We supply electronic toys to a large retail chain that re-tenders its range every year.
For the next range we need an infrared remote control dancing robot: a two-legged toy with a handset.

1. Volume is 200,000 sets a year. Final assembly may move to another house when contracts change, so it must need only hand tools and small bench fixtures.
2. The robot walks forward and back, turns both ways, and dances to music with lights. Each of these five commands has its own key. Head, both arms and both legs visibly move together.
3. It crosses 1 m of smooth table in 25 s or less.
4. With the arms hanging, it stays within 260 mm high, 180 mm wide and 120 mm deep at every point of its step.
5. Robot and handset together, with cells, weigh 600 g at most.
6. Both run on shop-bought AA cells (up to 14.5 x 50.5 mm): 6 V and 3 W in the robot, 3 V in the handset.
7. The held part of the handset is at most 55 mm wide, for a child's hand.
8. Commands work from 5 m in front of the robot.
9. Toy standard ASTM F963 applies: 0.45 N·m of twist and 70 N of pull on whatever a child can grip. We add a 70 N push down on the head.
10. Cells are reached only with a screwdriver, and no fastener comes loose from its door.
11. A child will push the robot along while it is off and force its arms round. Nothing may strip or break.
12. It stands on a 10° slope, facing up or down.
13. Use is indoors and dry. Owners change cells and do nothing else.

The maker is a general toy factory with a toolroom, plastics and rubber moulding, die casting, metal pressing, painting and printing, and circuit assembly. It has the usual suppliers of wire parts, turned parts, springs, textiles, motors and packaging.

**Design reasoning**

**Where the power goes in**

Five moving limbs, 600 g and 3 W are the terms that pull against each other. Six AA cells at 23 g already take 138 g.

The obvious layout is a motor in the body that swings the legs by a crank, with one-way wheels in the soles. It walks forward, but reversing and turning both ways need more mechanism. It also works at a poor lever. To push a 450 g robot up a 10° slope takes 0.45 x 9.8 x sin 10° = 0.77 N. At the hip, 79 mm above the floor, that is 61 mN·m; at a wheel of 10 mm radius it is 7.7 mN·m. So I put a motor in each foot and leave the hips free. The controller runs one foot at a time: the running foot carries its leg forward while the other stands.

Separate motors for head and arms also lose. Three more of the 17 g type add 50 g to a set that I estimate at 540 g, which leaves 10 g for their gearboxes and brackets. The legs must move the rest.

**The foot**

A 130-size motor turns at about 8,000 rpm with 1 mN·m. A single-start worm on a 24-tooth wheel, then 10 teeth on 30, gives 72:1. The axle turns at 111 rpm, and the 20 mm tyres run at π x 20 x 111 / 60 = 116 mm/s. At 35% efficiency the axle has 1 x 72 x 0.35 = 25 mN·m, or 2.5 N at the floor, against the 0.77 N above. The worm also holds the standing foot, so there is no brake.

But the worm can't be driven backward, so gear teeth could strip when a child leans on the robot and pushes. The axle gear is therefore loose on a hub with six sloped dogs. The spring is compressed by 4.95 mm at 2.2 N/mm, so it presses with 11 N, and with friction the dogs ride out at about 75 mN·m. That is above the 50 mN·m that the motor gives at its current limit.

Each foot stands on two tyred wheels 22 mm behind the ankle and a toe roller 31 mm ahead of it. A skid behind the wheels, 0.8 mm off the floor, catches the robot after a backward tilt of about 3.4°.

**Keeping the body upright**

With free hips and free ankles the torso would simply fold over. A link in each leg, 55 mm between eyes like the leg itself, makes a parallelogram with its pivots 13 mm behind and 7 mm above hip and ankle. Sole and torso stay parallel. The cells sit in the back, so the body's weight falls between leg and link and presses the pivots to one side of their play.

The hips swing 10° each way, until a peg on the leg meets the end of a notch in the hip frame. Each foot then moves 2 x 55 x sin 10° = 19 mm against the body, and 38 mm against the other foot.

A twist of 0.45 N·m on a shoe loads the link most at the end of the stroke, where it is only 11.6 mm from the leg's line: 39 N. The bar is cranked 8.3 mm to clear the knee. Taking that whole offset at its narrowest section, 3.9 x 3 mm, gives 42 MPa of bending and 3 MPa of pull. Acetal yields at about 65. But a 70 N pull down on the toe, 49 mm ahead of the ankle, puts 70 x 49 / 13 = 264 N into the link and bends even its 5.4 x 3 mm middle to 150 MPa, so it must be far stronger.

A sideways pull of 70 N at the sole puts 70 x 79 = 5,530 N·mm into one hip pin. At 5 mm diameter that is 450 MPa, so soft wire won't do. I use boron steel, headed and hardened to class 8.8, which yields at 640. The pin turns in a cheek and a web of the frame, 21.5 mm apart; its 0.15 mm of play lets the leg cock by 0.4°.

**Head and arms from the same pin**

The inner half of each leg rises into the torso as a lever, with a 2 mm steel pin 31 mm above the hip. The pin lies in a fork of a rocker under the neck, 18.6 mm off its axis. This keeps the legs in opposite phase and turns the head by asin(31 x tan 10° / 18.6) = 17° each way.

The same pin runs in the slot of a shoulder lever. At mid-stroke it is only 14.5 mm below the shoulder axis, so 10° of leg becomes 20° of arm, reversed. The lever's shaft is 9 mm across and hollow. At 70 N on the hand, 40.5 mm below the axis, it sees 2,835 / 66 = 43 MPa. At the claw's tip, 60 mm below, that becomes 64 MPa, barely under yield, so the shaft must be thicker. An O-ring squeezed by 20% joins arm to shaft. I expect it to slip at about 50 mN·m, so a forced arm turns and puts no more than 50 / 14.5 = 3.4 N on the leg's pin.

**Shells and small pieces**

At this volume the plastics are injection moulded, apart from the silicone key mat, which is pressed. Shells are ABS with 1.5 mm walls. Head, torso and arms split front from rear, with their screws behind. Legs and shoes split left from right, because hip, ankle and axle all run crosswise and can be trapped between halves. Ribs have 0.6° of draft, and faces where cavity and core shut on each other lean 3°. Behind face and chest the bosses are short and cored to the wall, to spare the glossy side from sinks; long wells in the rear halves reach forward to them.

Visor and belly lens are blue polystyrene. The dome is clear blue ABS, so that cement welds it to the crown. Links, levers, worm and axle gear are acetal; worm wheel and clutch hub are nylon, which keeps unlike plastics in mesh. The plain pins are cut and pointed from wire, and the cell contacts are stamped from 0.5 mm steel strip and nickel plated.

**Cells, wires and handset**

Four cells lie crosswise in the torso. In the handset a crosswise bay would be 55.6 mm long before any wall, over the 55 mm limit, so the two cells lie lengthwise and the handle is 48 mm wide. Each door hooks under one or two lugs at one end. At the other, a screw with a waisted shank goes into a brass insert, and a nylon washer keeps it in the door.

The receiver stands in the dome, above everything that could shade it, and looks ahead. A pair of wires runs down each leg beside the link, and six go up through the hollow neck. The supply plug has a wider pitch than the rest and fits no other socket.

**Order of assembly**

Gearboxes go into shoes, shoes into legs, and legs onto the hip frame. The rear torso lies on its back and takes head, legs, arms and main board in turn. All four plugs go in from the front, and the chest, which carries no wire, closes it with four screws from behind. The same four screws, two of them under the cells, open it for repair.

**Check against the brief**

- Hand assembly: met. It needs screws, small presses, cement, soldering, and hot tools for inserts and lens pegs.
- Commands and joint motion: met as to the five keys and the linkage, which moves head, arms and legs together. Walking by turns and turning by scuffing the tyres are to be tested.
- Speed: the body moves at half a foot's speed, 58 mm/s, so 1 m takes 17 s on fresh cells. Pauses between steps and tired cells are to be tested.
- Size: met, at 231 x 160 x 105 mm of 260 x 180 x 120, the depth at full stride.
- Mass: estimated at 540 g, to be weighed.
- Power: the largest cells fit, at 14.7 mm pitch with 54 mm between contacts, and give 6 V and 3 V in series. One motor takes 0.25 x 6 = 1.5 W and four lamps 0.4 W. That leaves 1.1 W for sound and logic; to be measured. Starting or stalled, a motor at its 0.5 A limit takes all 3 W, so that limit must come down.
- Handle: met, 48 mm of 55.
- Range: to be tested. From behind, the receiver depends on reflections.
- Twist, pull and push: the hip pin holds on paper, at 450 MPa of 640. The link fails under a pull on the toe, and the shoulder shaft has no margin at the claw; both must be redrawn before release. The full load paths are to be tested. I expect whitening at the shoulder bearings under 70 N. That is ABS starting to give way, and an arm pulled off would leave small parts within a child's reach, so the ribs that carry these bearings must be thicker, and the shoulder levers, which run close against them, cut back to make room; by how much is to be worked out, and the chest may show sinks. The torso and levers modelled below don't have this yet, and their moulds can't be released until they do. I estimate 28 MPa in the collar under the push on the head, where ABS yields at about 40: fine briefly but not for a lasting load. The standard's other tests, such as drop and sound, are still to be done.
- Cell doors: met. Each is screwed shut, and the screw's 4.6 mm washer can't pass the door's 2.7 mm hole.
- Abuse: clutch and friction ring are there for it; their slip torques are to be tested.
- Slope: to be tested.
- Indoor use and upkeep: met. Gears are greased once and nothing is sealed.

Steps are timed, not measured, so the robot will drift off a straight line. Swapped motor plugs send it the wrong way, which a test at the end of the line must catch.

design.py (build123d, millimetres) builds the pieces and their assembly, and ends with product, the parts list, where each made piece names the folder of its shop programs. Its other words: bodies: what moves as one, the first standing still; joins: how the copies of a body hold; joints: a tree, each at 0 in the pose drawn; holds_by: the pair that keeps a setting, or hand, or load; stops: copies that meet at the end of a range; loops: pins that close a linkage; couples: gears, screws, belts and cables; rolls: how it runs on the floor; cables: drawn only; order: each copy with the way it comes from, and how far; show: about six seconds of the product at work; set: formed after fitting; along: threaded on before the wire is fixed; beside: lies by the product; bends: pressed aside as the other moves; yearly: how many are made in a year; spec: the ratings, loads, sizes and flows of such a product; drives: what moves each axis. Part 1 of 4:

FILE: design.py
"""Infrared dancing robot with its handset. It faces -y, and its left side is +x."""
import math
from functools import cache

from build123d import *


CUT, KEEP = Mode.SUBTRACT, Mode.INTERSECT
FRONT, REAR, OUTER, INNER, TOP, BOTTOM = 1, -1, 1, -1, 1, -1  # the two sides of a parting
LEFT, RIGHT = 1, -1
XY, XZ, YZ = Plane.XY, Plane.XZ, Plane.YZ  # depth counts up, to the front, to the left


def both(half):
    """A closed outline from its right half, bottom to top."""
    return half + [(-p[0], *p[1:]) for p in reversed(half) if p[0]]


def pair(*points):
    """Each point and its mirror image."""
    return [(k * p[0], *p[1:]) for p in points for k in (-1, 1)]


def rect(u0, u1, v0, v1, r=0):
    return [(u0, v0, r), (u1, v0, r), (u1, v1, r), (u0, v1, r)]


def sin(angle):
    return math.sin(math.radians(angle))


def cos(angle):
    return math.cos(math.radians(angle))


def tan(angle):
    return math.tan(math.radians(angle))


# ---------------------------------------------------------------- axes and pose
SHOULDER_Z, HIP_Z, LEG_X, LEG_LENGTH = 124.5, 79, 36, 55
ANKLE_Z = HIP_Z - LEG_LENGTH
HIP_SWING, STRIDE = 10, 8
ANKLE_HIGH = HIP_Z - LEG_LENGTH * cos(STRIDE)  # above the floor
# The body's weight falls between leg and parallel link, so that it presses all four pivots to one side of their play
LINK_OFFSET = (13, 7)  # the link's pivots, behind and above hip and ankle
LINK_TOP = (LINK_OFFSET[0], HIP_Z + LINK_OFFSET[1])
PIN_RISE, FORK_R = 31, 18.6  # leg pin above the hip, rocker fork from the neck's axis
HANDSET_AT, HANDSET_TURN = (-99, -3), 9

# ---------------------------------------------------------------- moulding and screws
WALL, RIB, DRAFT, DEEP_DRAFT, SKIN_DRAFT, SHUT_OFF, GAP, RELIEF = 1.5, 1.2, 0.6, 1, 2, 3, 0.15, 0.5
SCREW_D, SCREW_L, PILOT, THROUGH = 2.3, 8, 1.8, 2.5
BOSS_D, SPIGOT_D, SPIGOT_H, WELL_D, SEAT = 5, 4.6, 1, 5, 2.5
PIN_D, PIN_RUNS, PIN_PRESSED, BOARD_T = 2, 2.2, 1.98, 1.6
THIN_RIB, BOSS_L, PIVOT_PLAY, LEAD_IN = 1.1, 10, 0.15, 0.4  # thin ribs and short bosses stand behind the glossy faces
FILLET, ROOT_FILLET, EDGE_BREAK = WALL / 2, 0.4, 0.25  # in the corners between walls; at the roots of ribs and bosses; on feather edges
LIP, LIP_H, REBATE, REBATE_H = (0.75, 1.47), 0.7, (0.67, 2), 0.8  # the stepped seam, from and to under the skin

# ---------------------------------------------------------------- sculpted bodies
LOFT_ANGLES = (0, 6, 13, 21, 29, 37, 45, 53, 61, 69, 76, 82, 87)  # of the sections, from outline to summit
# Each is (parting plane, summit, (height, height of the other half), outline).
# An outline's points are (u, v, fullness): 2 is elliptic
HEAD = (XZ, (0, 180), (43.5, 44), both([(0, 139, 2.35), (17, 139.7, 2.35), (34.5, 143.3, 2.35), (46.5, 150.2, 2.3), (54.3, 161, 2.3), (58.5, 179, 2.3),
                                        (56, 193, 2.3), (48, 204.8, 2.3), (36, 213.7, 2.35), (19, 220, 2.4), (0, 222, 2.4)]))
TORSO = (XZ, (0, 92), (38, 30), both([(0, 55.5, 2.7), (13, 57.5, 2.7), (23, 62.5, 2.6), (32, 72, 2.5), (38, 86, 2.5), (39.2, 98, 2.5), (38, 110, 2.5),
                                      (35.5, 120, 2.5), (32, 129, 2.6), (27, 135, 2.7), (19, 136.9, 2.85), (9, 137, 3), (0, 137, 3)]))
BALL_X, BALL_R, BAND_R = 39.8, 11.8, 12.4
BALL = (XZ, (BALL_X, SHOULDER_Z), (15, 13.5), [(BALL_X - BALL_R * cos(a), SHOULDER_Z - BALL_R * sin(a), 2.4) for a in range(0, 360, 45)])
UPPER_ARM = (XZ, (54, 119), (9.5, 8.5), [(43.5, 120, 2.3), (47.5, 113.5, 2.3), (57, 108.5, 2.3), (64, 112, 2.3), (64, 120.5, 2.3), (59, 127, 2.3), (52, 130.8, 2.3), (45.5, 128, 2.3)])
FOREARM = (XZ, (63, 106), (14, 12), [(58, 92.8, 2.4), (67, 94.3, 2.5), (76, 96.3, 2.5), (78, 102, 2.3), (76, 111, 2.2), (71, 118.5, 2.2), (64.5, 121.3, 2.5),
                                     (56.5, 118, 2.7), (49, 112.8, 2.5), (47.8, 106, 2.2), (52, 97.5, 2.2)])
HAND = (XZ, (68, 84), (12.5, 11), [(67.5, 100.5, 2.4), (60.5, 96.5, 2.4), (57.5, 88, 2.4), (56, 81, 2.5), (60, 75.8, 2.6), (66.5, 72.5, 2.7), (75, 71.3, 2.7),
                                 (79, 75.5, 2.5), (80, 82, 2.4), (78.3, 90, 2.4), (74.5, 97.5, 2.4)])
# Legs and shoes are drawn about their own middle plane
THIGH = (YZ, (-1, 73.5), (13.1, 13.1), [(14.5, 73, 2.3), (10, 84, 2.3), (-1, 88, 2.3), (-12, 84, 2.3), (-16.5, 73, 2.3), (-11.5, 62, 2.3), (-1, 58, 2.3), (10.3, 62, 2.3)])
KNEE = (YZ, (-1, 58), (13.4, 13.4), [(13.3, 53, 2.3), (13.5, 61.5, 2.3), (9, 68.3, 2.4), (-1, 70, 2.4), (-10, 68, 2.4), (-14.5, 60.5, 2.3), (-15, 52, 2.3),
                                     (-11, 45, 2.6), (-1, 43, 2.6), (9, 45.5, 2.6)])
SHIN = (YZ, (0, 14), (25.4, 25.4), [(0, -10, 3.2), (19, -4, 3.4), (26, 13, 3.4), (24.5, 29, 3), (20.5, 40, 2.2), (13, 52, 1.8), (6.5, 59, 1.7), (-1, 61.5, 1.7),
                                    (-8, 58.5, 1.7), (-14, 50.5, 1.8), (-19.5, 39, 2.3), (-24, 28, 3.2), (-26, 13, 3.5), (-19, -4, 3.4)])
SHOE = (YZ, (-5, 9.5), (21.2, 21.2), [(0, 1.5, 4.5), (14, 1.5, 4.5), (27, 1.6, 4.5), (35, 3.8, 4.5), (37.3, 12, 4.5), (35.8, 22, 4), (30.5, 27.3, 3.7), (19, 29.3, 3.3), (4, 31, 2.9),
                                      (-10, 28.5, 2.6), (-24, 24.3, 2.5), (-37, 20.3, 2.6), (-45.8, 14, 2.8), (-48.8, 7, 3), (-45.3, 2.3, 3.3), (-33, 1.5, 3.9), (-16, 1.5, 4.5)])
SEAM_Z, DECK_Y = 19.5, 28  # handset: height of its seam, middle of its key deck
SEAM = XY.offset(SEAM_Z)
DECK = (SEAM, (0, DECK_Y), (15.5, 17.5), both([(0, 5, 2.8), (15, 7.5, 2.8), (26.5, 16, 2.8), (30, 28, 2.8), (26.5, 40, 2.8), (15, 48.5, 2.8), (0, 51, 2.8)]))
HANDLE_OUTLINE = both([(0, -52), (12, -50.5), (20.5, -44), (24, -30), (23, -15), (20.7, 0), (19, 13), (12, 22), (0, 24)])
HANDLE = (SEAM, (0, -18), (12.5, 12.5), [(*p, 2.8) for p in HANDLE_OUTLINE])
HANDLE_BACK = (SEAM, (0, -18), (18.6, 18.6), [(*p, 4) for p in HANDLE_OUTLINE])

# ---------------------------------------------------------------- head; flat outlines have points (u, v, corner radius)
VISOR = both([(0, 163, 120), (41, 176.2, 1.5), (39, 200.3, 2), (27, 207.5, 1.2), (21.8, 200.2, 0.8)])
PANE_SUNK, PANE_PROUD, PANE_GAP = 1.3, 0.4, 0.4  # visor and belly lens; the gap takes the gate's stub
VISOR_POSTS, VISOR_SEAT = [(0, 196.6), (0, 173)], 31
VISOR_PEGS = pair((32.5, 201, 27), (37.5, 179, 29))
EYES, EYE_FLOOR, EYE_D, EYE_FLARE = pair((23, 187.3)), 28, 10, 28
FOREHEAD = both([(18, -37.3, 4), (24.5, -24, 20), (31.5, -6, 12), (31.8, 0, 0), (31.5, 6, 12), (24.5, 24, 20), (18, 37.3, 4)])
CHIN_STRIP = [(18.5, 172), (20.5, 158), (25.5, 142), (30, 142), (25.3, 158), (23.5, 173)]
TEMPLE_GROOVE = [(33, 203), (43, 213), (42.3, 213.7), (32.3, 203.7)]
MOUTH = both([(16.6, 157.2, 0.5), (18.8, 163.2, 0.5)])
CROWN = both([(0, -32, 30), (12.5, -28, 4), (15, -18, 12), (21, -7, 8), (21.2, 0, 0), (20.9, 14, 5), (15, 22, 8), (12.5, 28, 4), (0, 32, 30)])
CROWN_TAB, COLLAR_TAB = (19, 25.5, 213.3), (16.6, 22.8, 131.3)  # root, tip, underside
CROWN_FOOT_X, CROWN_FOOT_Y, CROWN_FOOT_Z = 11.5, 18, 208.8  # the crown stands on two ribs ahead of the dome and two behind it
TAB_W, TAB_T, PANEL_GAP = 8, 2, 0.25
DOME_AT, DOME_R, DOME_Z, DOME_SEAT = (0, 2.5), 10, 220, 218.4
DOME_LAMP, RECEIVER_AT = (0, 3.4, 221), (0, 0.5, 224.6)  # in the dome
RECEIVER, RECEIVER_LEADS, RECEIVER_PINS = (7, 5, 2.8), (-0.65, -8), (-2.2, 0, 2.2)  # its body, where its leads end, and pins 1 to 3 (output, ground, supply)
RECEIVER_TOP = 3  # above the middle of its lens
EAR_Z, EAR = 179, (15, 50, 57, 4)  # radius, inner end, rim, rise
CAP_BAR_W = 8
HEAD_SCREWS = pair((37, 204.5, 22.5), (36, 153.5, 24.2))  # with the pilot's depth
HEAD_BOARD_SCREWS, HEAD_BOARD_AT, HEAD_BOARD = pair((6.5, 180)), 24, rect(-29, 29, 176, 197, 2)
SPEAKER_Z, SPEAKER_D, SPEAKER_SEAT = 180, 28, 39
NECK_Z, NECK_RING_D, NECK_D, NECK_FOOT = 138, 23, 14.2, 114.7
NECK_FLANGE, NECK_FLANGE_T, NECK_FLANGE_Z, NECK_RIB_Z, NECK_SCREWS = (22, 18), 2.6, 142, 119, pair((4.3, 0))

# ---------------------------------------------------------------- torso
LENS = both([(0, 86.3, 68), (27.8, 97.4, 2), (31.3, 106, 18), (29, 115.2, 2), (0, 125.7, 72)])
LENS_PEGS, LENS_PEG_SEAT, BELLY_LAMP = pair((23, 106)), 27.2, (0, 107)
STAKE_D, STAKE_H = 3.4, 0.8  # heads of the lens's pegs
COLLAR = both([(0, -25.5, 1), (15.3, -20, 1), (18.7, -9, 10), (19, 0, 0), (18.7, 7, 8), (14, 16.3, 3)])
COLLAR_RING_D, COLLAR_TOP = 30, NECK_Z - 0.6
CHEST_LINE = [(-40, 128.6), (-22, 128.6), (-17.2, 125.6), (17.2, 125.6), (22, 128.6), (40, 128.6)]
CHEST_LINE_END = 9  # ahead of the seam, behind the shoulder's ball
FLANK = [(42, 102), (34, 99), (31, 92, 3), (24.5, 86.5, 3), (22.8, 77, 10), (17, 64), (17, 52), (42, 52)]
FLANK_LINE = [(31.6, 104.3), (36, 105.2), (36, 106), (31.6, 105.1)]
BARS = [(23.6 + 3.1 * k, 120.7) for k in range(3)]
HIP_ARCH, HIP_ARCH_X = [(-18.3, 50), (16.9, 50), (16.9, 89.9, 3), (-18.3, 89.9, 16.5)], 28.1
ARCH_BEND = 9  # how far behind the seam the arch's edge begins to lean
SHOULDER_RIB, SHOULDER_BOSS_D, JOURNAL_D, THRUST_D, STUB_RIB_X, STUB_RIB_TOP, STUB_D = (29.8, 31.45), 15, 9, 11, 21.6, 130.8, 7.5  # each shoulder's two bearings
STUB_RIB_T, STUB_RIB_FOOT = {FRONT: THIN_RIB, REAR: WALL}, {FRONT: 117.6, REAR: 115.8}  # the front rib passes over the main board
BRACE_AT = {FRONT: (STUB_RIB_X, 6.1, 121), REAR: (24.6, 6.7, 119)}  # clear of the lever's swing; the rear brace leaves a way for the cell lead
FRICTION_RING, RING_X, RING_GROOVE_D, RING_SEAT_D = (8, 1.5), 37, 8.2, 10.6  # an O-ring, squeezed 20% on the hub
TORSO_SCREWS = pair((15, 124.5, 28.3), (16.5, 66.6, 23.7))
MAIN_BOARD_SCREWS, MAIN_BOARD_AT, MAIN_BOARD = pair((19, 99)), 13.5, rect(-23, 23, 78, 117, 2)  # on the hip frame
BELLY_SPACER = 10

# ---------------------------------------------------------------- cell bays, for AA cells of IEC 60086 (14.5 x 50.5 at most)
CELL_D, CELL_L, CELL_ROOM, CELL_PITCH, BAY_L, BAY_DEEP = 14.3, 50.3, 14.55, 14.7, 55.6, 17
CONTACT_T, CONTACT_W, CONTACT_H, TAIL_W, TAIL_L = 0.5, 10, 13, 3.4, 4.3
CONTACT_FOOT = 1  # the contacts stand on ledges, clear of the floor's fillet
CONTACT_TAIL = [(-TAIL_W / 2, CONTACT_FOOT, 0.3), (-TAIL_W / 2, -TAIL_L, 0.8), (TAIL_W / 2, -TAIL_L, 0.8), (TAIL_W / 2, CONTACT_FOOT, 0.3)]
TAIL_EYE, BRIDGE_EYE, EYE_HOLE_D = (0, 1.8 - TAIL_L), (0, CELL_D / 2), 1.5  # the holes also take the die's pilot
DIMPLE_D, DIMPLE_H, BARB, BARB_AT = 2.4, 0.6, 0.2, 5  # a dimple meets the cell's pip, or centres a spring
SPRING_D, SPRING_WIRE, SPRING_FREE = 4.8, 0.45, 6.2
SPRING_L = BAY_L - CELL_L - 2 * CONTACT_T - DIMPLE_H
BAY_Z, BAY_FLOOR = 100.4, 18
BACK = BAY_FLOOR + BAY_DEEP
BAY = Plane((0, BAY_FLOOR, BAY_Z), x_dir=(-1, 0, 0), z_dir=(0, 1, 0))
BAY_BOTTOM, BAY_TOP = BAY_Z - 2 * CELL_PITCH, BAY_Z + 2 * CELL_PITCH
CATCHES = [Plane((x, BACK, BAY_TOP + WALL), x_dir=(-1, 0, 0), z_dir=(0, 1, 0)) for x in (-9, 9)]
COVER_SCREW, COVER_SLIDE = (-6.5, 66.3), 1.8
CAPTIVE_SCREW, RETAINER = (2.5, 8, 3, 1.9), (2, 4.6, 0.5)  # thread, length, threaded length, waist; the washer on the waist
INSERT_D, INSERT_L, INSERT_SUNK = 3.5, 4, 3.8  # a heat-set insert M2.5 at the root of its knurl, which is 3.9 across
COVER_LOCK = Plane((COVER_SCREW[0], BACK - WALL, COVER_SCREW[1]), x_dir=(-1, 0, 0), z_dir=(0, -1, 0))  # z inward, y the way the cover slides off
SWITCH_AT, SWITCH, SWITCH_KNOB, SWITCH_PIN_L, SWITCH_THROW = (4.5, 65.6), (12.7, 6.7, 6.4), (3.9, 3, 5), 6, 2.2  # slide switch SS12D10
HANDSET_BAY = Plane((0, -4.3, BAY_DEEP), x_dir=(0, 1, 0), z_dir=(0, 0, -1))
HANDSET_COVER_ENDS, HANDSET_COVER_SCREW, COVER_CUP, CUP_FLOOR = (-38, 33.5), (0, 29), 3.7, 1.3
HANDSET_LOCK = Plane((*HANDSET_COVER_SCREW, COVER_CUP))
HANDSET_CATCH = Plane((0, HANDSET_COVER_ENDS[0], 0), x_dir=(1, 0, 0), z_dir=(0, 0, -1))

# ---------------------------------------------------------------- hips, legs and arms
HIP_PIN_D, HIP_PIN_ENDS, HIP_COLLAR, HIP_BOSS_D = 5, (2, 44), (7.5, 1.5), 8.5  # the collar lies between the leg's halves
CLIP_X, CLIP_GROOVE, SHAFT_CHAMFER = 4.45, (4, 0.75), 0.3  # for a retaining washer DIN 6799 4
FRAME_X, FRAME_Y, FRAME_Z, CHEEK_T, FRAME_WEB = 28.2, (-10, 11), (74, 97), 2.2, (4.6, 6.6)
FRAME_SCREWS, FRAME_PEGS, PEG_D, FRAME_DROP = pair((21.5, 89)), pair((12, 89)), 3, 2.4  # the frame goes in low, and slides up to its pegs
FRAME_BEAM = (3.1, 84)  # front and top of the hollow beam between web and cheek
RAIL_Z, RAIL_END = (76, 96.7), 27.2  # the torso's rails that the frame lies on
STOP_RISE, STOP_D, THIGH_FLAT, LEVER_T, LEG_PIN_END, LEG_PIN_L = 16, 4.4, 7.3, 3, 33.1, 18
LEG_LEVER = [(-7, 80), (4.5, 80), (4.5, HIP_Z + PIN_RISE + 3.2, 3.2), (-4.5, HIP_Z + PIN_RISE + 3.2, 3.2)]
THIGH_SCREW, THIGH_POCKET = (-11, 74.5, 6.1), (-13, 74.5)
SHIN_SCREWS, SHIN_WELL_D = [(-13.6, 36.2, 11), (14.6, 41.6, 9)], 6.2
HEM = [(-40, -20), (40, -20), (40, 33.6), (19.3, 33.6, 3), (11.6, 9.5, 3), (-13.6, 9.5, 3), (-20.5, 26.3, 4), (-40, 27.3)]
TONGUE, TONGUE_NOTCH = both([(11.8, 20), (11.3, 30), (8.5, 43.3, 3), (0, 45.5, 12)]), 29.6
KNEE_TAB = both([(5, 47), (3.6, 54.5, 0.8)])
STRIPES = [[(y, 36, 0.7), (y + 1.7, 36, 0.7), (y + 4.2, 49, 0.7), (y + 2.5, 49, 0.7)] for y in (-9, -4.5)]
TRUNNION_D, ANKLE_BOSS, DISC_PEG_D = 7, 21.4, 3.2
DISC_D, DISC_X, DISC_LEAN = 19, 24.8, 9.5
LINK_X, LINK_T, LINK_EYE_D, LINK_BOSS_D, LINK_BAR_T = -3.5, 3.6, 7, 6.2, 3
LINK_FRONT, LINK_BACK, LINK_BEND = -11, -5.6, 12  # the bar's edges, cranked to pass the knee, and the radius of their bends
LINK_BAR = [(2.4, 0), (LINK_BACK, -16, LINK_BEND), (LINK_BACK, -42.5, LINK_BEND), (2.4, -LEG_LENGTH),
            (-3, -LEG_LENGTH), (LINK_FRONT, -44.5, LINK_BEND), (LINK_FRONT, -18, LINK_BEND), (-2, 0)]
LINK_WINDOW, LINK_SCREW_X = rect(4.9, 20, 73, 92, 1), LEG_X + LINK_X + LINK_T / 2 + 0.2  # in the back of the thigh
BALL_FLAT, LEVER_X, HUB_ENDS, HUB_FLANGE, HUB_RIB_X, HUB_BORE = 31.7, (25.5, 28.2), (20.5, 42), (11.4, 33.45, 34.7), 40.6, 5
ARM_SCREWS = [(47, 123.5, 9), (66.5, 88, 9)]
ARM_STRIPE = [(67.3, 117.3, 1), (73.6, 113.2, 12), (76.6, 100, 1), (74.2, 99.6, 1), (71.6, 111.8, 10), (66, 115.3, 1)]
HAND_SPOT, THUMB = rect(76.3, 84, 83, 89, 1.1), ((60.3, 82), 22, 10.5)  # the thumb's root, lean and length
CLAW_AT, CLAW_LEAN, FINGER_Y, FINGER_D, FINGER_L = (70, 0, 72.8), 38, 3.4, 4.8, 10.5
CLAW_BASE, CLAW_FLANGE = 1.2, 3.8
CLAW = Plane(CLAW_AT, x_dir=(cos(CLAW_LEAN), 0, -sin(CLAW_LEAN)), z_dir=(sin(CLAW_LEAN), 0, cos(CLAW_LEAN)))
CLAW_SIDE = Plane(CLAW_AT, x_dir=CLAW.x_dir, z_dir=(0, -1, 0))
ROCKER_Z, PRONG_D, PRONG_Y, PRONG_TIP = NECK_FOOT - WALL, 3, 2.75, HIP_Z + PIN_RISE - 1.5

# ---------------------------------------------------------------- foot drive: 130 motor, worm 1:24, spurs 10:30
MODULE, WORM_D, WORM_L, WHEEL_TEETH, PINION_TEETH, GEAR_TEETH, SHIFT, SPUR_CENTRES = 0.5, 6, 6.4, 24, 10, 30, 0.3, 10.1
WORM_BORE, WORM_FLOOR, AXLE_GEAR_X = 1.95, 1, (2.1, 4.9)
AXLE_D, AXLE_COLLAR, AXLE_SHOULDER = 2.5, (5.5, -5.15, -4.55), 4.9  # its middle; the collar seats clutch hub and spring
# Overload clutch: 11 N press the axle gear onto six dogs, which ride out at about 75 mN m
CLUTCH_X, CLUTCH_D, SLEEVE_D, DOGS, DOG_R, DOG, DOG_LEAN = 3.8, 9.4, 4.3, 6, 3.7, (1.7, 1.2, 0.4), 35
GATE_FLAT = 4.3  # a flat on the hub's rim keeps the stub of its gate off gear and lid
CLUTCH_SPRING_D, CLUTCH_WIRE, CLUTCH_FREE, CLUTCH_FITTED = 5.7, 0.6, 11.6, AXLE_GEAR_X[0] - AXLE_COLLAR[2]
TYRE_D, TYRE_BORE, RIM_D, WHEEL_X, WHEEL_W = 20, 16.2, 16.6, 7, 5.5
AXLE_AT, AXLE_L, SPUR_ANGLE, MOTOR_LEAN, WORM_AT = (22, TYRE_D / 2), 23, 160, 16, 7.3
MOTOR, BOX_X, FACE_W, GEAR_ROOM_D, GEAR_PIN_END, GEAR_PIN_L = (20, 15, 25), 6.5, 3, 16.4, 5.6, 12
ROLLER_D, ROLLER_W, ROLLER_Y, ROLLER_PIN_L = 8, 10, -31, 16
BOX_SCREWS, BOX_PEGS = [(2.5, 7.8, 6.6), (19.5, 22.3, 6.6)], [(-6, 6.8, 17), (11, 24.8, 11)]
SHOE_SCREWS = [(30.5, 21.5, 9), (-42, 7.2, 10)]  # heel and toe
HEEL_SKID = [(31.8, 4), (32.2, 0.8, 0.3), (36, 0.8, 0.8), (36.5, 7)]  # meets the floor before the robot can fall backward
TOE_LINE = [(-50, 8.6), (-30, 11.5, 30), (-15, 20), (-15.4, 20.7), (-30.2, 12.3, 30), (-50, 9.4)]
SPUR_AT = (AXLE_AT[0] + SPUR_CENTRES * cos(SPUR_ANGLE), AXLE_AT[1] + SPUR_CENTRES * sin(SPUR_ANGLE))
WORM_CENTRES = (WORM_D + MODULE * WHEEL_TEETH) / 2
ALONG_MOTOR, OVER_MOTOR = Vector(0, cos(MOTOR_LEAN), sin(MOTOR_LEAN)), Vector(0, -sin(MOTOR_LEAN), cos(MOTOR_LEAN))
MOTOR_FACE = Plane(Vector(0, *SPUR_AT) + OVER_MOTOR * WORM_CENTRES - ALONG_MOTOR * WORM_AT, x_dir=(-1, 0, 0), z_dir=ALONG_MOTOR)
MOTOR_SIDE = Plane(MOTOR_FACE.origin, x_dir=ALONG_MOTOR, z_dir=(1, 0, 0))
LINK_FOOT = (LINK_OFFSET[0], ANKLE_HIGH + LINK_OFFSET[1])
LUG = [(LINK_FOOT[0] - 5, 27), (LINK_FOOT[0] + 5, 27), (LINK_FOOT[0] + 3.5, LINK_FOOT[1] + 3.5, 3.3), (LINK_FOOT[0] - 3.5, LINK_FOOT[1] + 3.5, 3.3)]
LUG_GAP, LUG_T = LINK_T / 2 - LINK_X + 0.2, 1.8
WIRE_AT = (-7.6, -6)  # where the motor's wires leave the shoe

# ---------------------------------------------------------------- handset
SIDE_KEY = [(10.3, DECK_Y - 10, 2.2), (23, DECK_Y, 2.2), (10.3, DECK_Y + 10, 2.2)]
END_KEY = [(-9.5, DECK_Y + 1.9, 2), (9.5, DECK_Y + 1.9, 2), (0, DECK_Y + 11.4, 2)]
DEMO_Y, DEMO_D, KEY_PROUD, KEY_TRAVEL = -1, 8.6, 2, 0.9
DEMO_KEY = [(DEMO_D / 2 / cos(45) * cos(a), DEMO_Y + DEMO_D / 2 / cos(45) * sin(a), DEMO_D / 2) for a in range(45, 360, 90)]
KEY_SPOTS = [(14.8, DECK_Y), (-14.8, DECK_Y), (0, DECK_Y + 5.8), (0, DECK_Y - 5.8), (0, DEMO_Y)]
KEY_BOARD_Z, MAT_T, KEY_Z = 22.5, 1, 27.9
KEY_BOARD = both([(11, -7.5, 2), (11, 17.5, 1), (20.5, 17.5, 2), (20.5, 37.5, 2), (7.5, 37.5, 1), (7.5, 46.5, 2)])
KEY_MAT = both([(7, -7, 2), (7, 9, 1), (12.5, 9, 1), (12.5, 21, 1), (20.5, 21, 2), (20.5, 35, 2), (7, 35, 1), (7, 39.2, 2)])
KEY_BOARD_SCREWS, KEY_BOARD_POSTS = pair((7.8, 13.2)), pair((17, 33))
HANDSET_SCREWS = pair((13, 41.8, 9.5)) + [(0, -44.5, 7.6)]
LAMP_AT, EMITTER_Y, EMITTER_PADS = (0, 44), 44.5, 40.7
SIDE_CAP, CAP_RIM_D, CAP_RIM_X = (9.5, 23, 28.3, 3), 22, 28
GRIP_ENDS, GRIP_TAB_X, GRIP_TAB_Z = (-37.5, 2.5), 15.6, (SEAM_Z + 0.1, 23)
GRIP_TOP = [(12, GRIP_ENDS[1], 6), (7.3, -13, 22), (19.5, GRIP_ENDS[0], 2)]
GRIP_BOTTOM = [(17, GRIP_ENDS[1], 1.5), (18.5, GRIP_ENDS[0], 1.5)]
GRIP_SPAN = [(5, y, 0) for y in GRIP_ENDS[::-1]]
GRIP_RIBS = [-5 - 6 * k for k in range(4)]
DECK_LINE = [(-30, 20.5), (0, 10.5, 70), (30, 20.5), (30, 21.2), (0, 11.2, 70), (-30, 21.2)]

KEYS = [SIDE_KEY, [(-x, y, r) for x, y, r in SIDE_KEY], END_KEY, [(x, 2 * DECK_Y - y, r) for x, y, r in END_KEY], DEMO_KEY]
KEY_SEAT, MAT_Z = KEY_Z + 1, KEY_BOARD_Z + BOARD_T
PILL_D, PILL_T = 3.6, 0.5

# Sockets, JST XH, JST PH or Molex PicoBlade: place on their board, poles and pitch. Only the cells have an XH plug, which enters no other socket
XH, PH, PICO = 2.5, 2, 1.25
SOCKET_BODY = {XH: (2.4, 5.75, 7, 4.1), PH: (1.9, 4.5, 6, 3.2), PICO: (1.75, 3.2, 4.2, 2.6)}  # length beyond the poles, width, height, width of the plug
MAIN_SOCKETS = {"J1": ((0, 82.5), 2, XH), "J2": ((-14, 82.5), 2, PH), "J3": ((14, 82.5), 2, PH), "J4": ((-2, 100), 6, PICO)}
HEAD_SOCKETS = {"J1": ((0, 193.5), 6, PICO), "J2": ((17, 179.5), 2, PH), "J3": ((-17, 179.5), 5, PICO)}
CELL_SOCKET_AT, SOCKET_H = (-11.6, 31), {XH: 9.8, PH: 8, PICO: 5.7}  # under the key board; heights with the plug
WIRE_D, SWITCH_TAGS, MOTOR_TAGS, MOTOR_SHAFT = 0.9, (-4.7, 0, 4.7), (-2, 2), 9.5


# ================================================================ features
@cache
def _loft(plane, summit, high, outline, side, inset, past):
    plane, high, count = Plane(*plane), high - inset, min(2 * len(outline), 32)
    points = [Vector(p) for p in outline]
    way = (points[1] - points[0]).normalized() + (points[0] - points[-1]).normalized()
    rim = Edge.make_spline(points + points[:1], [way.normalized()] * 2, scale=False)
    rays = []
    for k in range(count):
        p, t = rim.position_at(k / count), rim.tangent_at(k / count)
        rays.append((Vector(p.X, p.Y) + Vector(-t.Y, t.X).normalized() * inset - Vector(summit), p.Z))
    sections, half = [], count // 2
    for angle in LOFT_ANGLES:
        ring = []
        for ray, n in rays:
            out, up = (v / (cos(angle) ** n + sin(angle) ** n) ** (1 / n) for v in (cos(angle), sin(angle)))
            up = 1 if angle == LOFT_ANGLES[-1] else up
            out *= 1 - tan(SKIN_DRAFT) * up * high / ray.length
            ring.append(plane.from_local_coords(Vector(summit) + ray * out + Vector(0, 0, side * (up * (high + past) - past))))
        ways = [((ring[k + 1] - ring[k - 1]) * 8 - (ring[k + 2] - ring[k - 2])) / 12 for k in (0, half)]
        arcs = (ring[:half + 1], ways), (ring[half:] + ring[:1], ways[::-1])
        sections.append(Wire([Edge.make_spline(*arc, parameters=list(range(half + 1)), scale=False) for arc in arcs]))
    return Solid.make_loft(sections)


def pillow(form, side, inset=0, past=0):
    """Half of a sculpted body, lofted from its outline to its summit. inset moves its skin inward; past carries it beyond the parting."""
    plane, summit, heights, points = form
    return _loft(tuple(tuple(v) for v in (plane.origin, plane.x_dir, plane.z_dir)), summit, heights[side < 0], tuple(points), side, inset, past)


def hollow(form, side):
    """The room inside that half."""
    return pillow(form, side, WALL, 1)


def outline(points, grow=0):
    """A flat face through corners (u, v, radius), grown all round."""
    corners = [(Vector(p[0], p[1]), p[2] if len(p) > 2 else 0) for p in points]
    if sum(a.cross(b).Z for (a, _), (b, _) in zip(corners, corners[1:] + corners[:1])) < 0:
        corners.reverse()
    bends = []
    for k, (p, r) in enumerate(corners):
        a, b = (p - corners[k - 1][0]).normalized(), (corners[(k + 1) % len(corners)][0] - p).normalized()
        half = math.atan2(a.cross(b).Z, a.dot(b)) / 2
        out = Vector((a + b).Y, -(a + b).X).normalized()
        p, r = p + out * grow / math.cos(half), max(r + math.copysign(1, half) * grow, 0) if r else 0
        reach = r * abs(math.tan(half))
        bends.append((p - a * reach, p - out * math.copysign(r / math.cos(half) - r, half), p + b * reach))
    edges = []
    for (start, middle, end), following in zip(bends, bends[1:] + bends[:1]):
        if (end - start).length > 1e-4:
            edges.append(Edge.make_three_point_arc(start, middle, end))
        if (following[0] - end).length > 1e-4:
            edges.append(Edge.make_line(end, following[0]))
    return Face(Wire(edges))


def prism(plane, points, start, end, draft=0, grow=0):
    """An outline extruded from depth start to depth end; it widens on the way by draft."""
    if draft > 0:
        start, end, grow = end, start, grow + abs(end - start) * tan(draft)
    way, length = math.copysign(1, end - start), abs(end - start)
    face = outline([(way * p[0], *p[1:]) for p in points], grow)
    solid = Solid.extrude_taper(face, (0, 0, length), abs(draft)) if draft else Solid.extrude(face, (0, 0, length))
    return Plane(plane.origin + plane.z_dir * start, plane.x_dir * way, plane.z_dir * way) * solid


def rod(plane, at, d, start, end, draft=0):
    """A round feature, d across at depth start; it widens toward depth end by draft."""
    way, length = math.copysign(1, end - start), abs(end - start)
    base = Plane(plane.from_local_coords((at[0], at[1], start)), plane.x_dir * 0.8 + plane.y_dir * 0.6, plane.z_dir * way)
    return Solid.make_cone(d / 2, d / 2 + length * tan(draft), length, base) if draft else Solid.make_cylinder(d / 2, length, base)


def at_depth(shape, plane, depth):
    """The edges that lie at that depth of a plane."""
    return [edge for edge in shape.edges() if all(abs(plane.to_local_coords(edge @ t).Z - depth) < 1e-3 for t in (0, 0.4, 1))]


def rounded(solid, plane, depth, radius=FILLET):
    """A prism or rod whose end at that depth is rounded."""
    return solid.fillet(radius, at_depth(solid, plane, depth))


def blend(plane, side, radius=FILLET):
    """Rounds the corners that the last feature left, on that side of the parting."""
    fillet([edge for edge in edges(Select.NEW) if side * plane.to_local_coords(edge @ 0.5).Z > 0.1], radius)


def stand(plane, side, features, radius=ROOT_FILLET):
    """In the room: ribs or bosses, with fillets at their roots."""
    for feature in features:
        add(feature, mode=CUT)
        blend(plane, side, radius)


def around(at, w, h, r=0):
    return rect(at[0] - w / 2, at[0] + w / 2, at[1] - h / 2, at[1] + h / 2, r)


def flipped(points, k=-1):
    return [(k * p[0], *p[1:]) for p in points]


def beyond(plane, side):
    """All that lies on that side of a parting."""
    return prism(plane, rect(-300, 300, -300, 300), 0, side * 200)


def sink(form, side, tools, depth=RELIEF):
    """Sinks a sculpted skin evenly where the tools meet it."""
    add([tool - pillow(form, side, depth, 0.6) for tool in tools], mode=CUT)


def lift(form, side, tools, height=RELIEF):
    """Raises it likewise."""
    add([tool & pillow(form, side, -height) for tool in tools])


def rib(plane, side, points, deep=45):
    """A rib from the parting to the shell."""
    return prism(plane, points, -side / 2, side * deep, DRAFT)


def screw_wells(plane, side, points, d=WELL_D):
    """On the skin: the wells that the screw heads lie in."""
    add([rod(plane, p, d, side * SEAT, side * 45, DRAFT) for p in points], mode=CUT)


def well_walls(plane, side, points, d=WELL_D, root=0):
    """In the room: the wells' walls, each with a socket for the other half's boss."""
    add([rod(plane, p, d + 2 * RIB, -side / 2, side * 45, DRAFT) for p in points], mode=CUT)
    if root:
        blend(plane, side, root)
    add([rod(plane, p, SPIGOT_D + 0.2, -side * 0.8, side * SPIGOT_H) + rod(plane, p, THROUGH, 0, side * (SEAT + 1)) for p in points])


def pilot(plane, side, at, depth, start=SPIGOT_H + 0.5):
    """The hole for a tapping screw, from beyond the parting."""
    return rod(plane, at, PILOT + 0.06 + 2 * (start - SPIGOT_H) * tan(DRAFT), -side * start, side * depth, -DRAFT)


def screw_bosses(plane, side, points):
    """In the room: bosses from the parting to the shell, with their pilot holes."""
    add([rod(plane, p, BOSS_D, -side / 2, side * 45, DRAFT) for p in points], mode=CUT)
    add([pilot(plane, side, p, p[2]) for p in points])


def spigots(plane, side, points, height=SPIGOT_H):
    """The bosses' ends, which stand past the parting and locate the other half."""
    add([rod(plane, p, SPIGOT_D, side / 2, -side * height, -DRAFT) - rod(plane, p, PILOT + 0.05, side, -side * 6, DRAFT) for p in points])


def deep_seat(at):
    """Where the rear half's long well meets a short boss of the front half."""
    return XZ.offset(at[2] - BOSS_L)


def short_bosses(points):
    """In the front room: bosses that are cored down to the wall."""
    for p in points:
        stand(XZ, FRONT, [rod(deep_seat(p), p, BOSS_D, 0, 30, DRAFT) + rod(deep_seat(p), p, SPIGOT_D, 0, -SPIGOT_H, -DRAFT)])
        add(pilot(deep_seat(p), FRONT, p, BOSS_L))


def long_wells(points):
    """The rear half's screw wells, which reach past the parting."""
    return [rod(deep_seat(p), p, WELL_D, -SEAT, -70, DRAFT) for p in points]


def well_tubes(points):
    """Their walls, from the parting to the shell."""
    return [rod(XZ, p, WELL_D + 2 * RIB + 2 * (p[2] - BOSS_L) * tan(DEEP_DRAFT), 0.5, -45, DEEP_DRAFT) for p in points]


def well_ends(points):
    """On the rear half: the tubes' ends, each with a socket for its boss, and then the wells."""
    add([rod(deep_seat(p), p, WELL_D + 2 * RIB - 0.1, 0, BOSS_L - p[2], DEEP_DRAFT) for p in points])
    add(long_wells(points) + [rod(deep_seat(p), p, SPIGOT_D + 0.2, 0.5, -SPIGOT_H) + rod(deep_seat(p), p, THROUGH, 0, -SEAT - 1) for p in points], mode=CUT)


def lead_in(plane, at, d, start, way):
    """The chamfer at the mouth of a hole that runs that way from depth start."""
    return rod(plane, at, d + 2 * LEAD_IN + 0.2, start - way * 0.1, start + way * (LEAD_IN + 0.1), -45)


def seam_band(forms, insets):
    """The strip of the parting that lies between two depths under the skin."""
    outer, inner = (Sketch() + [pillow(form, FRONT, inset).faces().filter_by(GeomType.PLANE).sort_by(SortBy.AREA)[-1] for form in forms] for inset in insets)
    return outer - inner


def seam_lip(half, side, *forms):
    """A half with the lip that stands on its rim, wherever that isn't cut by a window."""
    plane = forms[0][0]
    rim = [face for face in half.faces().filter_by(plane) if abs(plane.to_local_coords(face.center()).Z) < 1e-4]
    band = seam_band(forms, LIP)
    strips = [strip for face in rim if (common := band & face) for strip in common.faces() if strip.area > 3]
    add([half] + [Solid.extrude(strip, plane.z_dir * -side * LIP_H) for strip in strips])


def seam_rebate(side, *forms):
    """In the room: the step that takes the other half's lip."""
    normal = forms[0][0].z_dir * side
    add([Solid.extrude(face.moved(Pos(normal * -0.4)), normal * (REBATE_H + 0.4)) for face in seam_band(forms, REBATE).faces()])


def board_bosses(plane, points, start, pilot_end):
    stand(plane, FRONT, [rod(plane, p, BOSS_D, start, start + 30, DRAFT) for p in points])
    add([rod(plane, p, PILOT + 0.06, start - 1, pilot_end, -DRAFT) for p in points])


def cap_seat(plane, side, v, axis, cap):
    """In the room: the hole of a side cap at each end of x, and notched ribs that trap its bar."""
    r, inner, _, _ = cap
    for k in (LEFT, RIGHT):
        add(rod(YZ, axis, 2 * (r + GAP), k * (inner - 1), k * 70))
        for end in (v - r - 1.4, v + r + 1.4):
            add(rib(plane, side, around((k * (inner + 2.9), end), 12, THIN_RIB)) - prism(plane, around((k * (inner + RIB / 2), end), RIB + 0.2, 3), -side, side * (CAP_BAR_W / 2 + 0.15)), mode=CUT)


def panel_seat(side, points, tab, root=0):
    """In the room: the window of a top panel, and notched ribs that trap its tabs."""
    _, tip, z = tab
    add(prism(XY, points, z + 12, z - 9, SHUT_OFF, PANEL_GAP - 7 * tan(SHUT_OFF)))
    for x, _ in pair((tip - 1.2, 0)):
        add(rib(XZ, side, around((x, z + 3), THIN_RIB, 13)) - prism(XZ, around((x, z + TAB_T / 2), 3, TAB_T + 0.2), -side, side * (TAB_W / 2 + 0.3)), mode=CUT)
        if root:
            blend(XZ, side, root)


def panel_skin(form, points, tab):
    """A panel of a body's top that spans its seam, with a tab at each side."""
    root, tip, z = tab
    window = prism(XY, points, z + 12, z - 9, SHUT_OFF, -7 * tan(SHUT_OFF))
    with BuildPart() as skin:
        add([pillow(form, side) & window for side in (FRONT, REAR)])
        add([prism(XY, flipped(rect(root - 1, tip, -TAB_W / 2, TAB_W / 2), k), z + TAB_T, z - 9, SHUT_OFF) for k in (LEFT, RIGHT)])
    return skin.part


def panel_room(form, tab):
    root, tip, z = tab
    with BuildPart() as room:
        add([pillow(form, side, WALL) & prism(XY, rect(-29, 29, -40, 40), z - 10, z + 15) for side in (FRONT, REAR)])
        add([prism(XY, flipped(rect(root, tip + 9, -TAB_W / 2 - 1, TAB_W / 2 + 1), k), z, z + 15, DRAFT) for k in (LEFT, RIGHT)], mode=CUT)
    return room.part


def shell(skin, room):
    with BuildPart() as piece:
        add(skin)
        add(room, mode=CUT)
    return piece.part


def mirrored(part):
    with BuildPart() as piece:
        mirror(part, about=YZ)
    return piece.part


def steel_pin(length, d=PIN_D):
    with BuildPart() as pin:
        Cylinder(d / 2, length)
        chamfer(pin.edges().filter_by(GeomType.CIRCLE), SHAFT_CHAMFER)
    return pin.part


def teeth(count, shift=0, turn=0):
    """The outline of an involute gear with 20 degree flanks; one tooth points along turn."""
    pitch = MODULE * count / 2
    base, root, tip = pitch * cos(20), pitch + MODULE * (shift - 1.25), pitch + MODULE * (shift + 1)

    def flank(r, centre, hand):
        involute = lambda radius: math.tan(a := math.acos(min(base / radius, 1))) - a
        half = (math.pi / 2 + 2 * shift * tan(20) - 0.12) / count + involute(pitch) - involute(r)
        return Vector(r, 0).rotate(Axis.Z, centre + hand * math.degrees(half))

    edges = []
    for k in range(count):
        a, radii = turn + k * 360 / count, (root, (root + tip) / 2, tip)
        rising, falling = [flank(r, a, -1) for r in radii], [flank(r, a, 1) for r in reversed(radii)]
        edges += [Edge.make_three_point_arc(*rising), Edge.make_line(rising[2], falling[0]),
                  Edge.make_three_point_arc(*falling), Edge.make_line(falling[2], flank(root, a + 360 / count, -1))]
    return Face(Wire(edges))


def turned(points):
    """A half section (r, z) for a revolve about z."""
    return XZ * outline(points)


# ================================================================ head
@cache
def head_skin(side):
    with BuildPart() as skin:
        add(pillow(HEAD, side))
        add(rod(Plane((0, 0, NECK_Z), (1, 0, 0), (0, side * tan(SHUT_OFF), 1)), (0, 0), NECK_RING_D, 0, 6) & beyond(XZ, side))  # its face leans for draft
        lift(HEAD, side, [prism(XY, FOREHEAD, 200, 230)])
        if side == FRONT:
            sink(HEAD, side, [prism(XZ, VISOR, 15, 50, grow=PANE_GAP)], PANE_SUNK)
            blend(XZ, side, EDGE_BREAK)  # the recess's rim, which would be a feather edge at the temples
            lift(HEAD, side, [prism(XZ, flipped(CHIN_STRIP, k), 8, 50) - prism(XZ, VISOR, 0, 55, grow=PANE_GAP) for k in (LEFT, RIGHT)])
            sink(HEAD, side, [prism(XZ, MOUTH, 20, 50)] + [prism(XZ, flipped(TEMPLE_GROOVE, k), -0.3, 50) for k in (LEFT, RIGHT)])
            add([rounded(rod(XZ, p, EYE_D, EYE_FLOOR, 46, EYE_FLARE), XZ, EYE_FLOOR) & prism(XZ, VISOR, 15, 50, grow=-0.3) for p in EYES], mode=CUT)  # reflectors
            add([rod(XZ, p, WELL_D, VISOR_SEAT, 50, DRAFT) for p in VISOR_POSTS], mode=CUT)
    return skin.part


@cache
def head_room(side):
    with BuildPart() as room:
        add(hollow(HEAD, side))
        if side == FRONT:
            sink(HEAD, side, [prism(XZ, VISOR, 15, 50, grow=PANE_GAP + WALL)], PANE_SUNK + WALL)
            fillet(room.faces().sort_by_distance((0, -HEAD[2][0] + PANE_SUNK + 2 * WALL, HEAD[1][1] + 10))[0].outer_wire().edges(), EDGE_BREAK)
        panel_seat(side, CROWN, CROWN_TAB, ROOT_FILLET)
        crest = CROWN_FOOT_Z - 0.05 - 3 * tan(DRAFT)
        stand(XZ, side, [prism(XZ, around(p, THIN_RIB, 10), side * (CROWN_FOOT_Y - 3), side * 45, DRAFT) for p in pair((CROWN_FOOT_X, crest - 5))])
        if side == FRONT:
            stand(XZ, side, [rounded(rod(XZ, p, EYE_D + 1.8, EYE_FLOOR - WALL, 42, EYE_FLARE), XZ, EYE_FLOOR - WALL, FILLET + WALL) for p in EYES], FILLET)
            stand(XZ, side, [rod(XZ, p, WELL_D + 2 * RIB, VISOR_SEAT - WALL, 50, DRAFT) for p in VISOR_POSTS])
            add([rod(XZ, p, 5.4, 20, EYE_FLOOR + 1) for p in EYES] + [rod(XZ, p, THROUGH, 25, VISOR_SEAT + 1) for p in VISOR_POSTS])
            add([rod(XZ, p, 2.3, 20, 45) for p in VISOR_PEGS])
            board_bosses(XZ, HEAD_BOARD_SCREWS, HEAD_BOARD_AT, HEAD_BOARD_AT + 15)
            short_bosses(HEAD_SCREWS)
        else:  # speaker seat and sound holes
            at = (0, SPEAKER_Z)
            stand(XZ, side, [rod(XZ, at, SPEAKER_D + 2.6, 2.5 - SPEAKER_SEAT, -50, DRAFT) - rod(XZ, at, SPEAKER_D + 0.1, -SPEAKER_SEAT, -30, DRAFT) - rod(XZ, at, SPEAKER_D - 2, -30, -51, -DRAFT)])
            add([rod(XZ, (r * sin(k * 360 / n), SPEAKER_Z + r * cos(k * 360 / n)), 2.2, -35, -50, -DRAFT) for r, n in ((0, 1), (5.5, 6), (10.5, 12)) for k in range(n)])
            stand(XZ, side, well_tubes(HEAD_SCREWS))
        cap_seat(XZ, side, EAR_Z, (0, EAR_Z), EAR)
        notch = prism(XZ, around((0, NECK_FLANGE_Z + NECK_FLANGE_T / 2), NECK_FLANGE[0], NECK_FLANGE_T + 0.2), -side, side * (NECK_FLANGE[1] / 2 + 0.1))
        stand(XZ, side, [rib(XZ, side, around(p, THIN_RIB, 13)) for p in pair((NECK_FLANGE[0] / 2 - 2, NECK_FLANGE_Z + 4))])  # ribs that key the neck's flange
        add([notch, rod(XY, (0, 0), NECK_D + 0.15, NECK_Z - 2, NECK_Z + 4)])
        if side == REAR:
            seam_rebate(side, HEAD)
    return room.part


def make_head_front():
    with BuildPart() as piece:
        seam_lip(shell(head_skin(FRONT), head_room(FRONT)), FRONT, HEAD)
    return piece.part


def make_head_rear():
    with BuildPart() as piece:
        add(shell(head_skin(REAR), head_room(REAR)))
        well_ends(HEAD_SCREWS)
    return piece.part


def pane_skin(form, points):
    """A clear pane that lies in a recess of a front shell."""
    return pillow(form, FRONT, -PANE_PROUD) & prism(XZ, points, 18, 50)


@cache
def visor_room():
    with BuildPart() as room:
        add(pillow(HEAD, FRONT, PANE_SUNK - 0.1, 0.6))
        add([rod(XZ, p, SPIGOT_D, VISOR_SEAT, 50, DRAFT) for p in VISOR_POSTS] + [rod(XZ, p, 2, p[2], 50, DRAFT) for p in VISOR_PEGS], mode=CUT)
        add([rod(XZ, p, PILOT, VISOR_SEAT - 1, VISOR_SEAT + 7.2) for p in VISOR_POSTS])
    return room.part


def make_visor():
    return shell(pane_skin(HEAD, VISOR), visor_room())

@cache
def crown_room():
    with BuildPart() as room:
        add(panel_room(HEAD, CROWN_TAB))
        add([prism(XY, around(p, 3.6, RIB), CROWN_FOOT_Z, 230, DRAFT) for p in pair((CROWN_FOOT_X, -CROWN_FOOT_Y), (CROWN_FOOT_X, CROWN_FOOT_Y))], mode=CUT)
        add(rod(XY, DOME_AT, 2 * DOME_R + 4, DOME_SEAT, 230, DRAFT), mode=CUT)
        add(rod(XY, DOME_AT, 2 * DOME_R + 0.3, 215, 230, -DRAFT / 4))
    return room.part


def make_crown():
    return shell(panel_skin(HEAD, CROWN, CROWN_TAB), crown_room())


def make_dome():
    """Clear ABS, which the cement welds to the crown; the infrared receiver stands in it between two ribs, and looks ahead over the crown."""
    with BuildPart() as dome:
        with BuildSketch(XZ):
            with BuildLine():
                inner, foot = DOME_R - 1.3, DOME_SEAT - RIB
                Polyline((0, DOME_Z + inner), (0, DOME_Z + DOME_R))
                RadiusArc((0, DOME_Z + DOME_R), (DOME_R, DOME_Z), DOME_R)
                Polyline((DOME_R, DOME_Z), (DOME_R + 0.03, DOME_SEAT), (DOME_R + 1.6, DOME_SEAT), (DOME_R + 1.6, foot), (inner + 0.05, foot), (inner, DOME_Z))
                RadiusArc((inner, DOME_Z), (0, DOME_Z + inner), -inner)
            make_face()
        revolve()
        socket = rod(XY, DOME_LAMP, 5.1, DOME_LAMP[2] + 1, DOME_Z + DOME_R, DRAFT) - rod(XY, DOME_LAMP, 3.05, DOME_Z, DOME_Z + DOME_R)  # of the lamp
        (_, wide, thick), (_, back, lens) = RECEIVER, RECEIVER_AT
        seats = [prism(XY, around(p, RIB, thick), lens - 1, DOME_Z + DOME_R, DRAFT) for p in pair(((wide + RIB) / 2 + GAP, back - thick / 2))]
        stop = prism(XY, around((0, back - thick / 2), wide + RIB, RIB), lens + RECEIVER_TOP, DOME_Z + DOME_R, DRAFT)
        add([feature & Solid.make_sphere(inner + 0.6, XY.offset(DOME_Z)) for feature in (socket, *seats, stop)])
    return dome.part


def side_cap(r, inner, rim, rise):
    """A domed cap along z, with two short bars that the shells trap."""
    with BuildPart() as cap:
        with BuildSketch(XZ) as section:
            with BuildLine():
                lean = (rim - inner) * tan(DRAFT)
                Polyline((r - lean - WALL, rim - 0.7), (r - WALL, inner), (r, inner), (r - lean, rim))
                TangentArc((0, rim + rise), (r - lean, rim), tangent=(1, 0))
                Line((0, rim + rise), (0, rim + rise - WALL))
                TangentArc((0, rim + rise - WALL), (r - lean - WALL, rim - 0.7), tangent=(1, 0))
            make_face()
            fillet(section.vertices().sort_by_distance((r - lean - WALL, rim - 0.7))[0], FILLET)
        revolve()
        add([prism(XY, rect(-CAP_BAR_W / 2, CAP_BAR_W / 2, k * (r - 1.2), k * (r + 2.1)), inner, inner + RIB) for k in (-1, 1)])
    return cap.part


def make_ear():
    return side_cap(*EAR)


def make_neck_tube():
    top = NECK_FLANGE_Z + NECK_FLANGE_T
    with BuildPart() as tube:
        add(rod(XY, (0, 0), NECK_D, NECK_FLANGE_Z, NECK_FOOT, -DRAFT))
        extrude(XY.offset(NECK_FLANGE_Z) * outline(around((0, 0), *NECK_FLANGE, 1)), NECK_FLANGE_T)
        add(rod(XY, (0, 0), NECK_D - 2 * WALL, top, NECK_FOOT, -DRAFT), mode=CUT)
        add([rod(XY, p, 4.4, NECK_FOOT, NECK_FOOT + 8.4, -DRAFT) for p in NECK_SCREWS])
        add([rod(XY, p, PILOT, NECK_FOOT, NECK_FOOT + 7.2) for p in NECK_SCREWS], mode=CUT)
    return tube.part


def make_rocker():
    """Cross bar under the neck; each fork straddles the pin of one leg"""
    with BuildPart() as rocker:
        with BuildSketch(XY.offset(ROCKER_Z)):
            RectangleRounded(2 * FORK_R + PRONG_D + 1, 2 * PRONG_Y + PRONG_D + 0.6, 1.5)
            Circle(8.6)
        extrude(amount=WALL)
        add(rod(XY, (0, 0), 17, NECK_FOOT, NECK_RIB_Z - 0.4, -DRAFT) - rod(XY, (0, 0), NECK_D - 0.4, NECK_FOOT, NECK_RIB_Z, DRAFT))
        add([prism(XY, flipped(rect(7.8, FORK_R, -RIB / 2, RIB / 2), k), NECK_FOOT, NECK_FOOT + 2.5, -DRAFT) for k in (LEFT, RIGHT)])
        add([rod(XY, p, PRONG_D, ROCKER_Z, PRONG_TIP) for p in pair((FORK_R, PRONG_Y), (FORK_R, -PRONG_Y))])
        chamfer(rocker.edges().group_by(Axis.Z)[0], LEAD_IN)
        with BuildSketch(XY.offset(ROCKER_Z)):
            RectangleRounded(3.8, 10.4, 0.8)  # passes the head lead's plug
            with Locations(*NECK_SCREWS):
                Circle(THROUGH / 2)
        extrude(amount=WALL, mode=CUT)
    return rocker.part


# ================================================================ cell bays
def cell_rows(count):
    return [(k - (count - 1) / 2) * CELL_PITCH for k in range(count)]


def contact_rows(count):
    """(end of the bay, middle, width) of each contact; the two single ones lie at the +x end."""
    rows = cell_rows(count)
    return [(1, v, CONTACT_W) for v in (rows[0], rows[-1])] + [(1 if k % 2 else -1, rows[k] + CELL_PITCH / 2, CONTACT_W + CELL_PITCH) for k in range(count - 1)]


def cell_pocket(bay, count):
    """The bay, less its dividers and the lips that hold the contacts."""
    half, wide = BAY_L / 2, count * CELL_PITCH / 2
    with BuildPart() as pocket:
        add(prism(bay, rect(-half, half, -wide, wide), 0, BAY_DEEP - WALL, DRAFT))
        lips = {(end, round(v + k * (w + CELL_PITCH - CONTACT_W) / 2, 2)) for end, v, w in contact_rows(count) for k in (-1, 1)}
        add([prism(bay, around((end * half, v), 3.1, 6.8), BAY_DEEP - WALL, -1, DRAFT) for end, v in sorted(lips)], mode=CUT)
        uprights = [edge for edge in pocket.edges() if edge.length > CONTACT_H and abs(bay.to_local_coords(edge @ 0.5).Y) > wide and 1 < bay.to_local_coords(edge @ 0.5).Z < CONTACT_H]
        fillet(at_depth(pocket, bay, 0) + uprights, FILLET)
        add([prism(bay, around((0, v + CELL_PITCH / 2), 36, RIB), 4.3, -1, DRAFT) for v in cell_rows(count)[:-1]], mode=CUT)
        fillet(pocket.edges(Select.NEW), ROOT_FILLET)
        add([prism(bay, around((end * (half - CONTACT_T / 2), v), CONTACT_T, w), CONTACT_FOOT, BAY_DEEP - WALL, DRAFT, CONTACT_FOOT * tan(DRAFT)) for end, v, w in contact_rows(count)])
        add([prism(bay, around((half - 1, v), 2, TAIL_W + 1), 0, 2, DRAFT) for _, v, _ in contact_rows(count)[:2]])  # the tails pass the fillet
    return pocket.part


def bay_block(bay, count, r=0):
    """The bay's walls and floor."""
    return prism(bay, around((0, 0), BAY_L + 2.6, count * CELL_PITCH + 2.6, r), -WALL, BAY_DEEP + 5, DRAFT)


def tail_slots(bay, count):
    """In the room: a slot through the bay's floor for each contact's tail."""
    add([prism(bay, around((BAY_L / 2 - 0.6, v), 1.2, TAIL_W + 0.4), -WALL - 1, 0.5) for _, v, _ in contact_rows(count)[:2]])


def catch_lug(catch):
    return prism(catch, rect(-3, 3, -1.6, 1), 0, -WALL - 1)


def catch_window(catch):
    """The window under a lug of the torso, through the bay's wall and floor; it widens inward on three sides."""
    lug, floor = 0.1 - WALL, -BAY_DEEP - WALL - 1
    return prism(catch, rect(-3.3, 3.3, -1.8, 3), lug, floor, SHUT_OFF) & prism(catch, rect(-9, 9, -9, 0.05), lug, floor, DRAFT)


def cover_catch(catch):
    """On a cover: a notch for the lug, and the tab that slides under it."""
    add(prism(catch, rect(-3.3, 3.3, -1.8, 1), -WALL, 0), mode=CUT)
    add([prism(catch, rect(-2.6, 2.6, -3, -1.8), -WALL, -WALL - RIB), prism(catch, rect(-2.6, 2.6, -1.8, -0.3), -WALL, -WALL - RIB)])


def lock_well(lock):
    """Under a cover: room for the retaining washer and for the screw's thread, as they slide off with it."""
    washer, thread = RETAINER[1] / 2 + 0.15, CAPTIVE_SCREW[0] / 2 + 0.2
    return (prism(lock, rect(-washer, washer, -washer, washer + COVER_SLIDE, washer - 0.05), -0.5, RETAINER[2] + 0.15)
            + prism(lock, rect(-thread, thread, -thread, thread + COVER_SLIDE, thread - 0.05), -0.5, INSERT_SUNK, -DRAFT))


def lock_boss(lock):
    """In the room: the insert is set from inside, against a shoulder that the screw draws it onto."""
    add(prism(lock, rect(-3.4, 3.4, -3.4, 2.6 + COVER_SLIDE, 3.3), INSERT_SUNK + INSERT_L, 0, DRAFT), mode=CUT)
    add(rod(lock, (0, 0), INSERT_D - 0.1, INSERT_SUNK, INSERT_SUNK + INSERT_L + 1, DRAFT))


def contact_outline(width, foot=()):
    """A barb on each edge bites into the slot's end."""
    half = width / 2
    edge = [(half, CONTACT_FOOT, 0.5), (half, BARB_AT - 1.2), (half + BARB, BARB_AT), (half, BARB_AT + 0.2), (half + CONTACT_H * tan(DRAFT), CONTACT_H, 0.8)]
    return [*foot, *both(edge)]


def dimple_spots(count):
    return [(u, CELL_D / 2) for u in cell_rows(count)]


def dimples(count):
    add([rod(XY, p, DIMPLE_D, CONTACT_T + DIMPLE_H, CONTACT_T, 45) for p in dimple_spots(count)])
    add([rod(XY, p, DIMPLE_D, DIMPLE_H, 0, 45) for p in dimple_spots(count)], mode=CUT)


def make_end_contact():
    with BuildPart() as plate:
        extrude(outline(contact_outline(CONTACT_W, CONTACT_TAIL)), CONTACT_T)
        add(rod(XY, TAIL_EYE, EYE_HOLE_D, 0, CONTACT_T), mode=CUT)
        dimples(1)
    return plate.part


def make_bridge_contact():
    with BuildPart() as plate:
        extrude(outline(contact_outline(CONTACT_W + CELL_PITCH)), CONTACT_T)
        add(rod(XY, BRIDGE_EYE, EYE_HOLE_D, 0, CONTACT_T), mode=CUT)
        dimples(2)
    return plate.part


def coil(outside, wire_d, length):
    with BuildPart() as spring:
        with BuildSketch():
            Circle(outside / 2)
            Circle(outside / 2 - wire_d, mode=CUT)
        extrude(amount=length)
    return spring.part


def make_cell_spring():
    return coil(SPRING_D, SPRING_WIRE, SPRING_L)
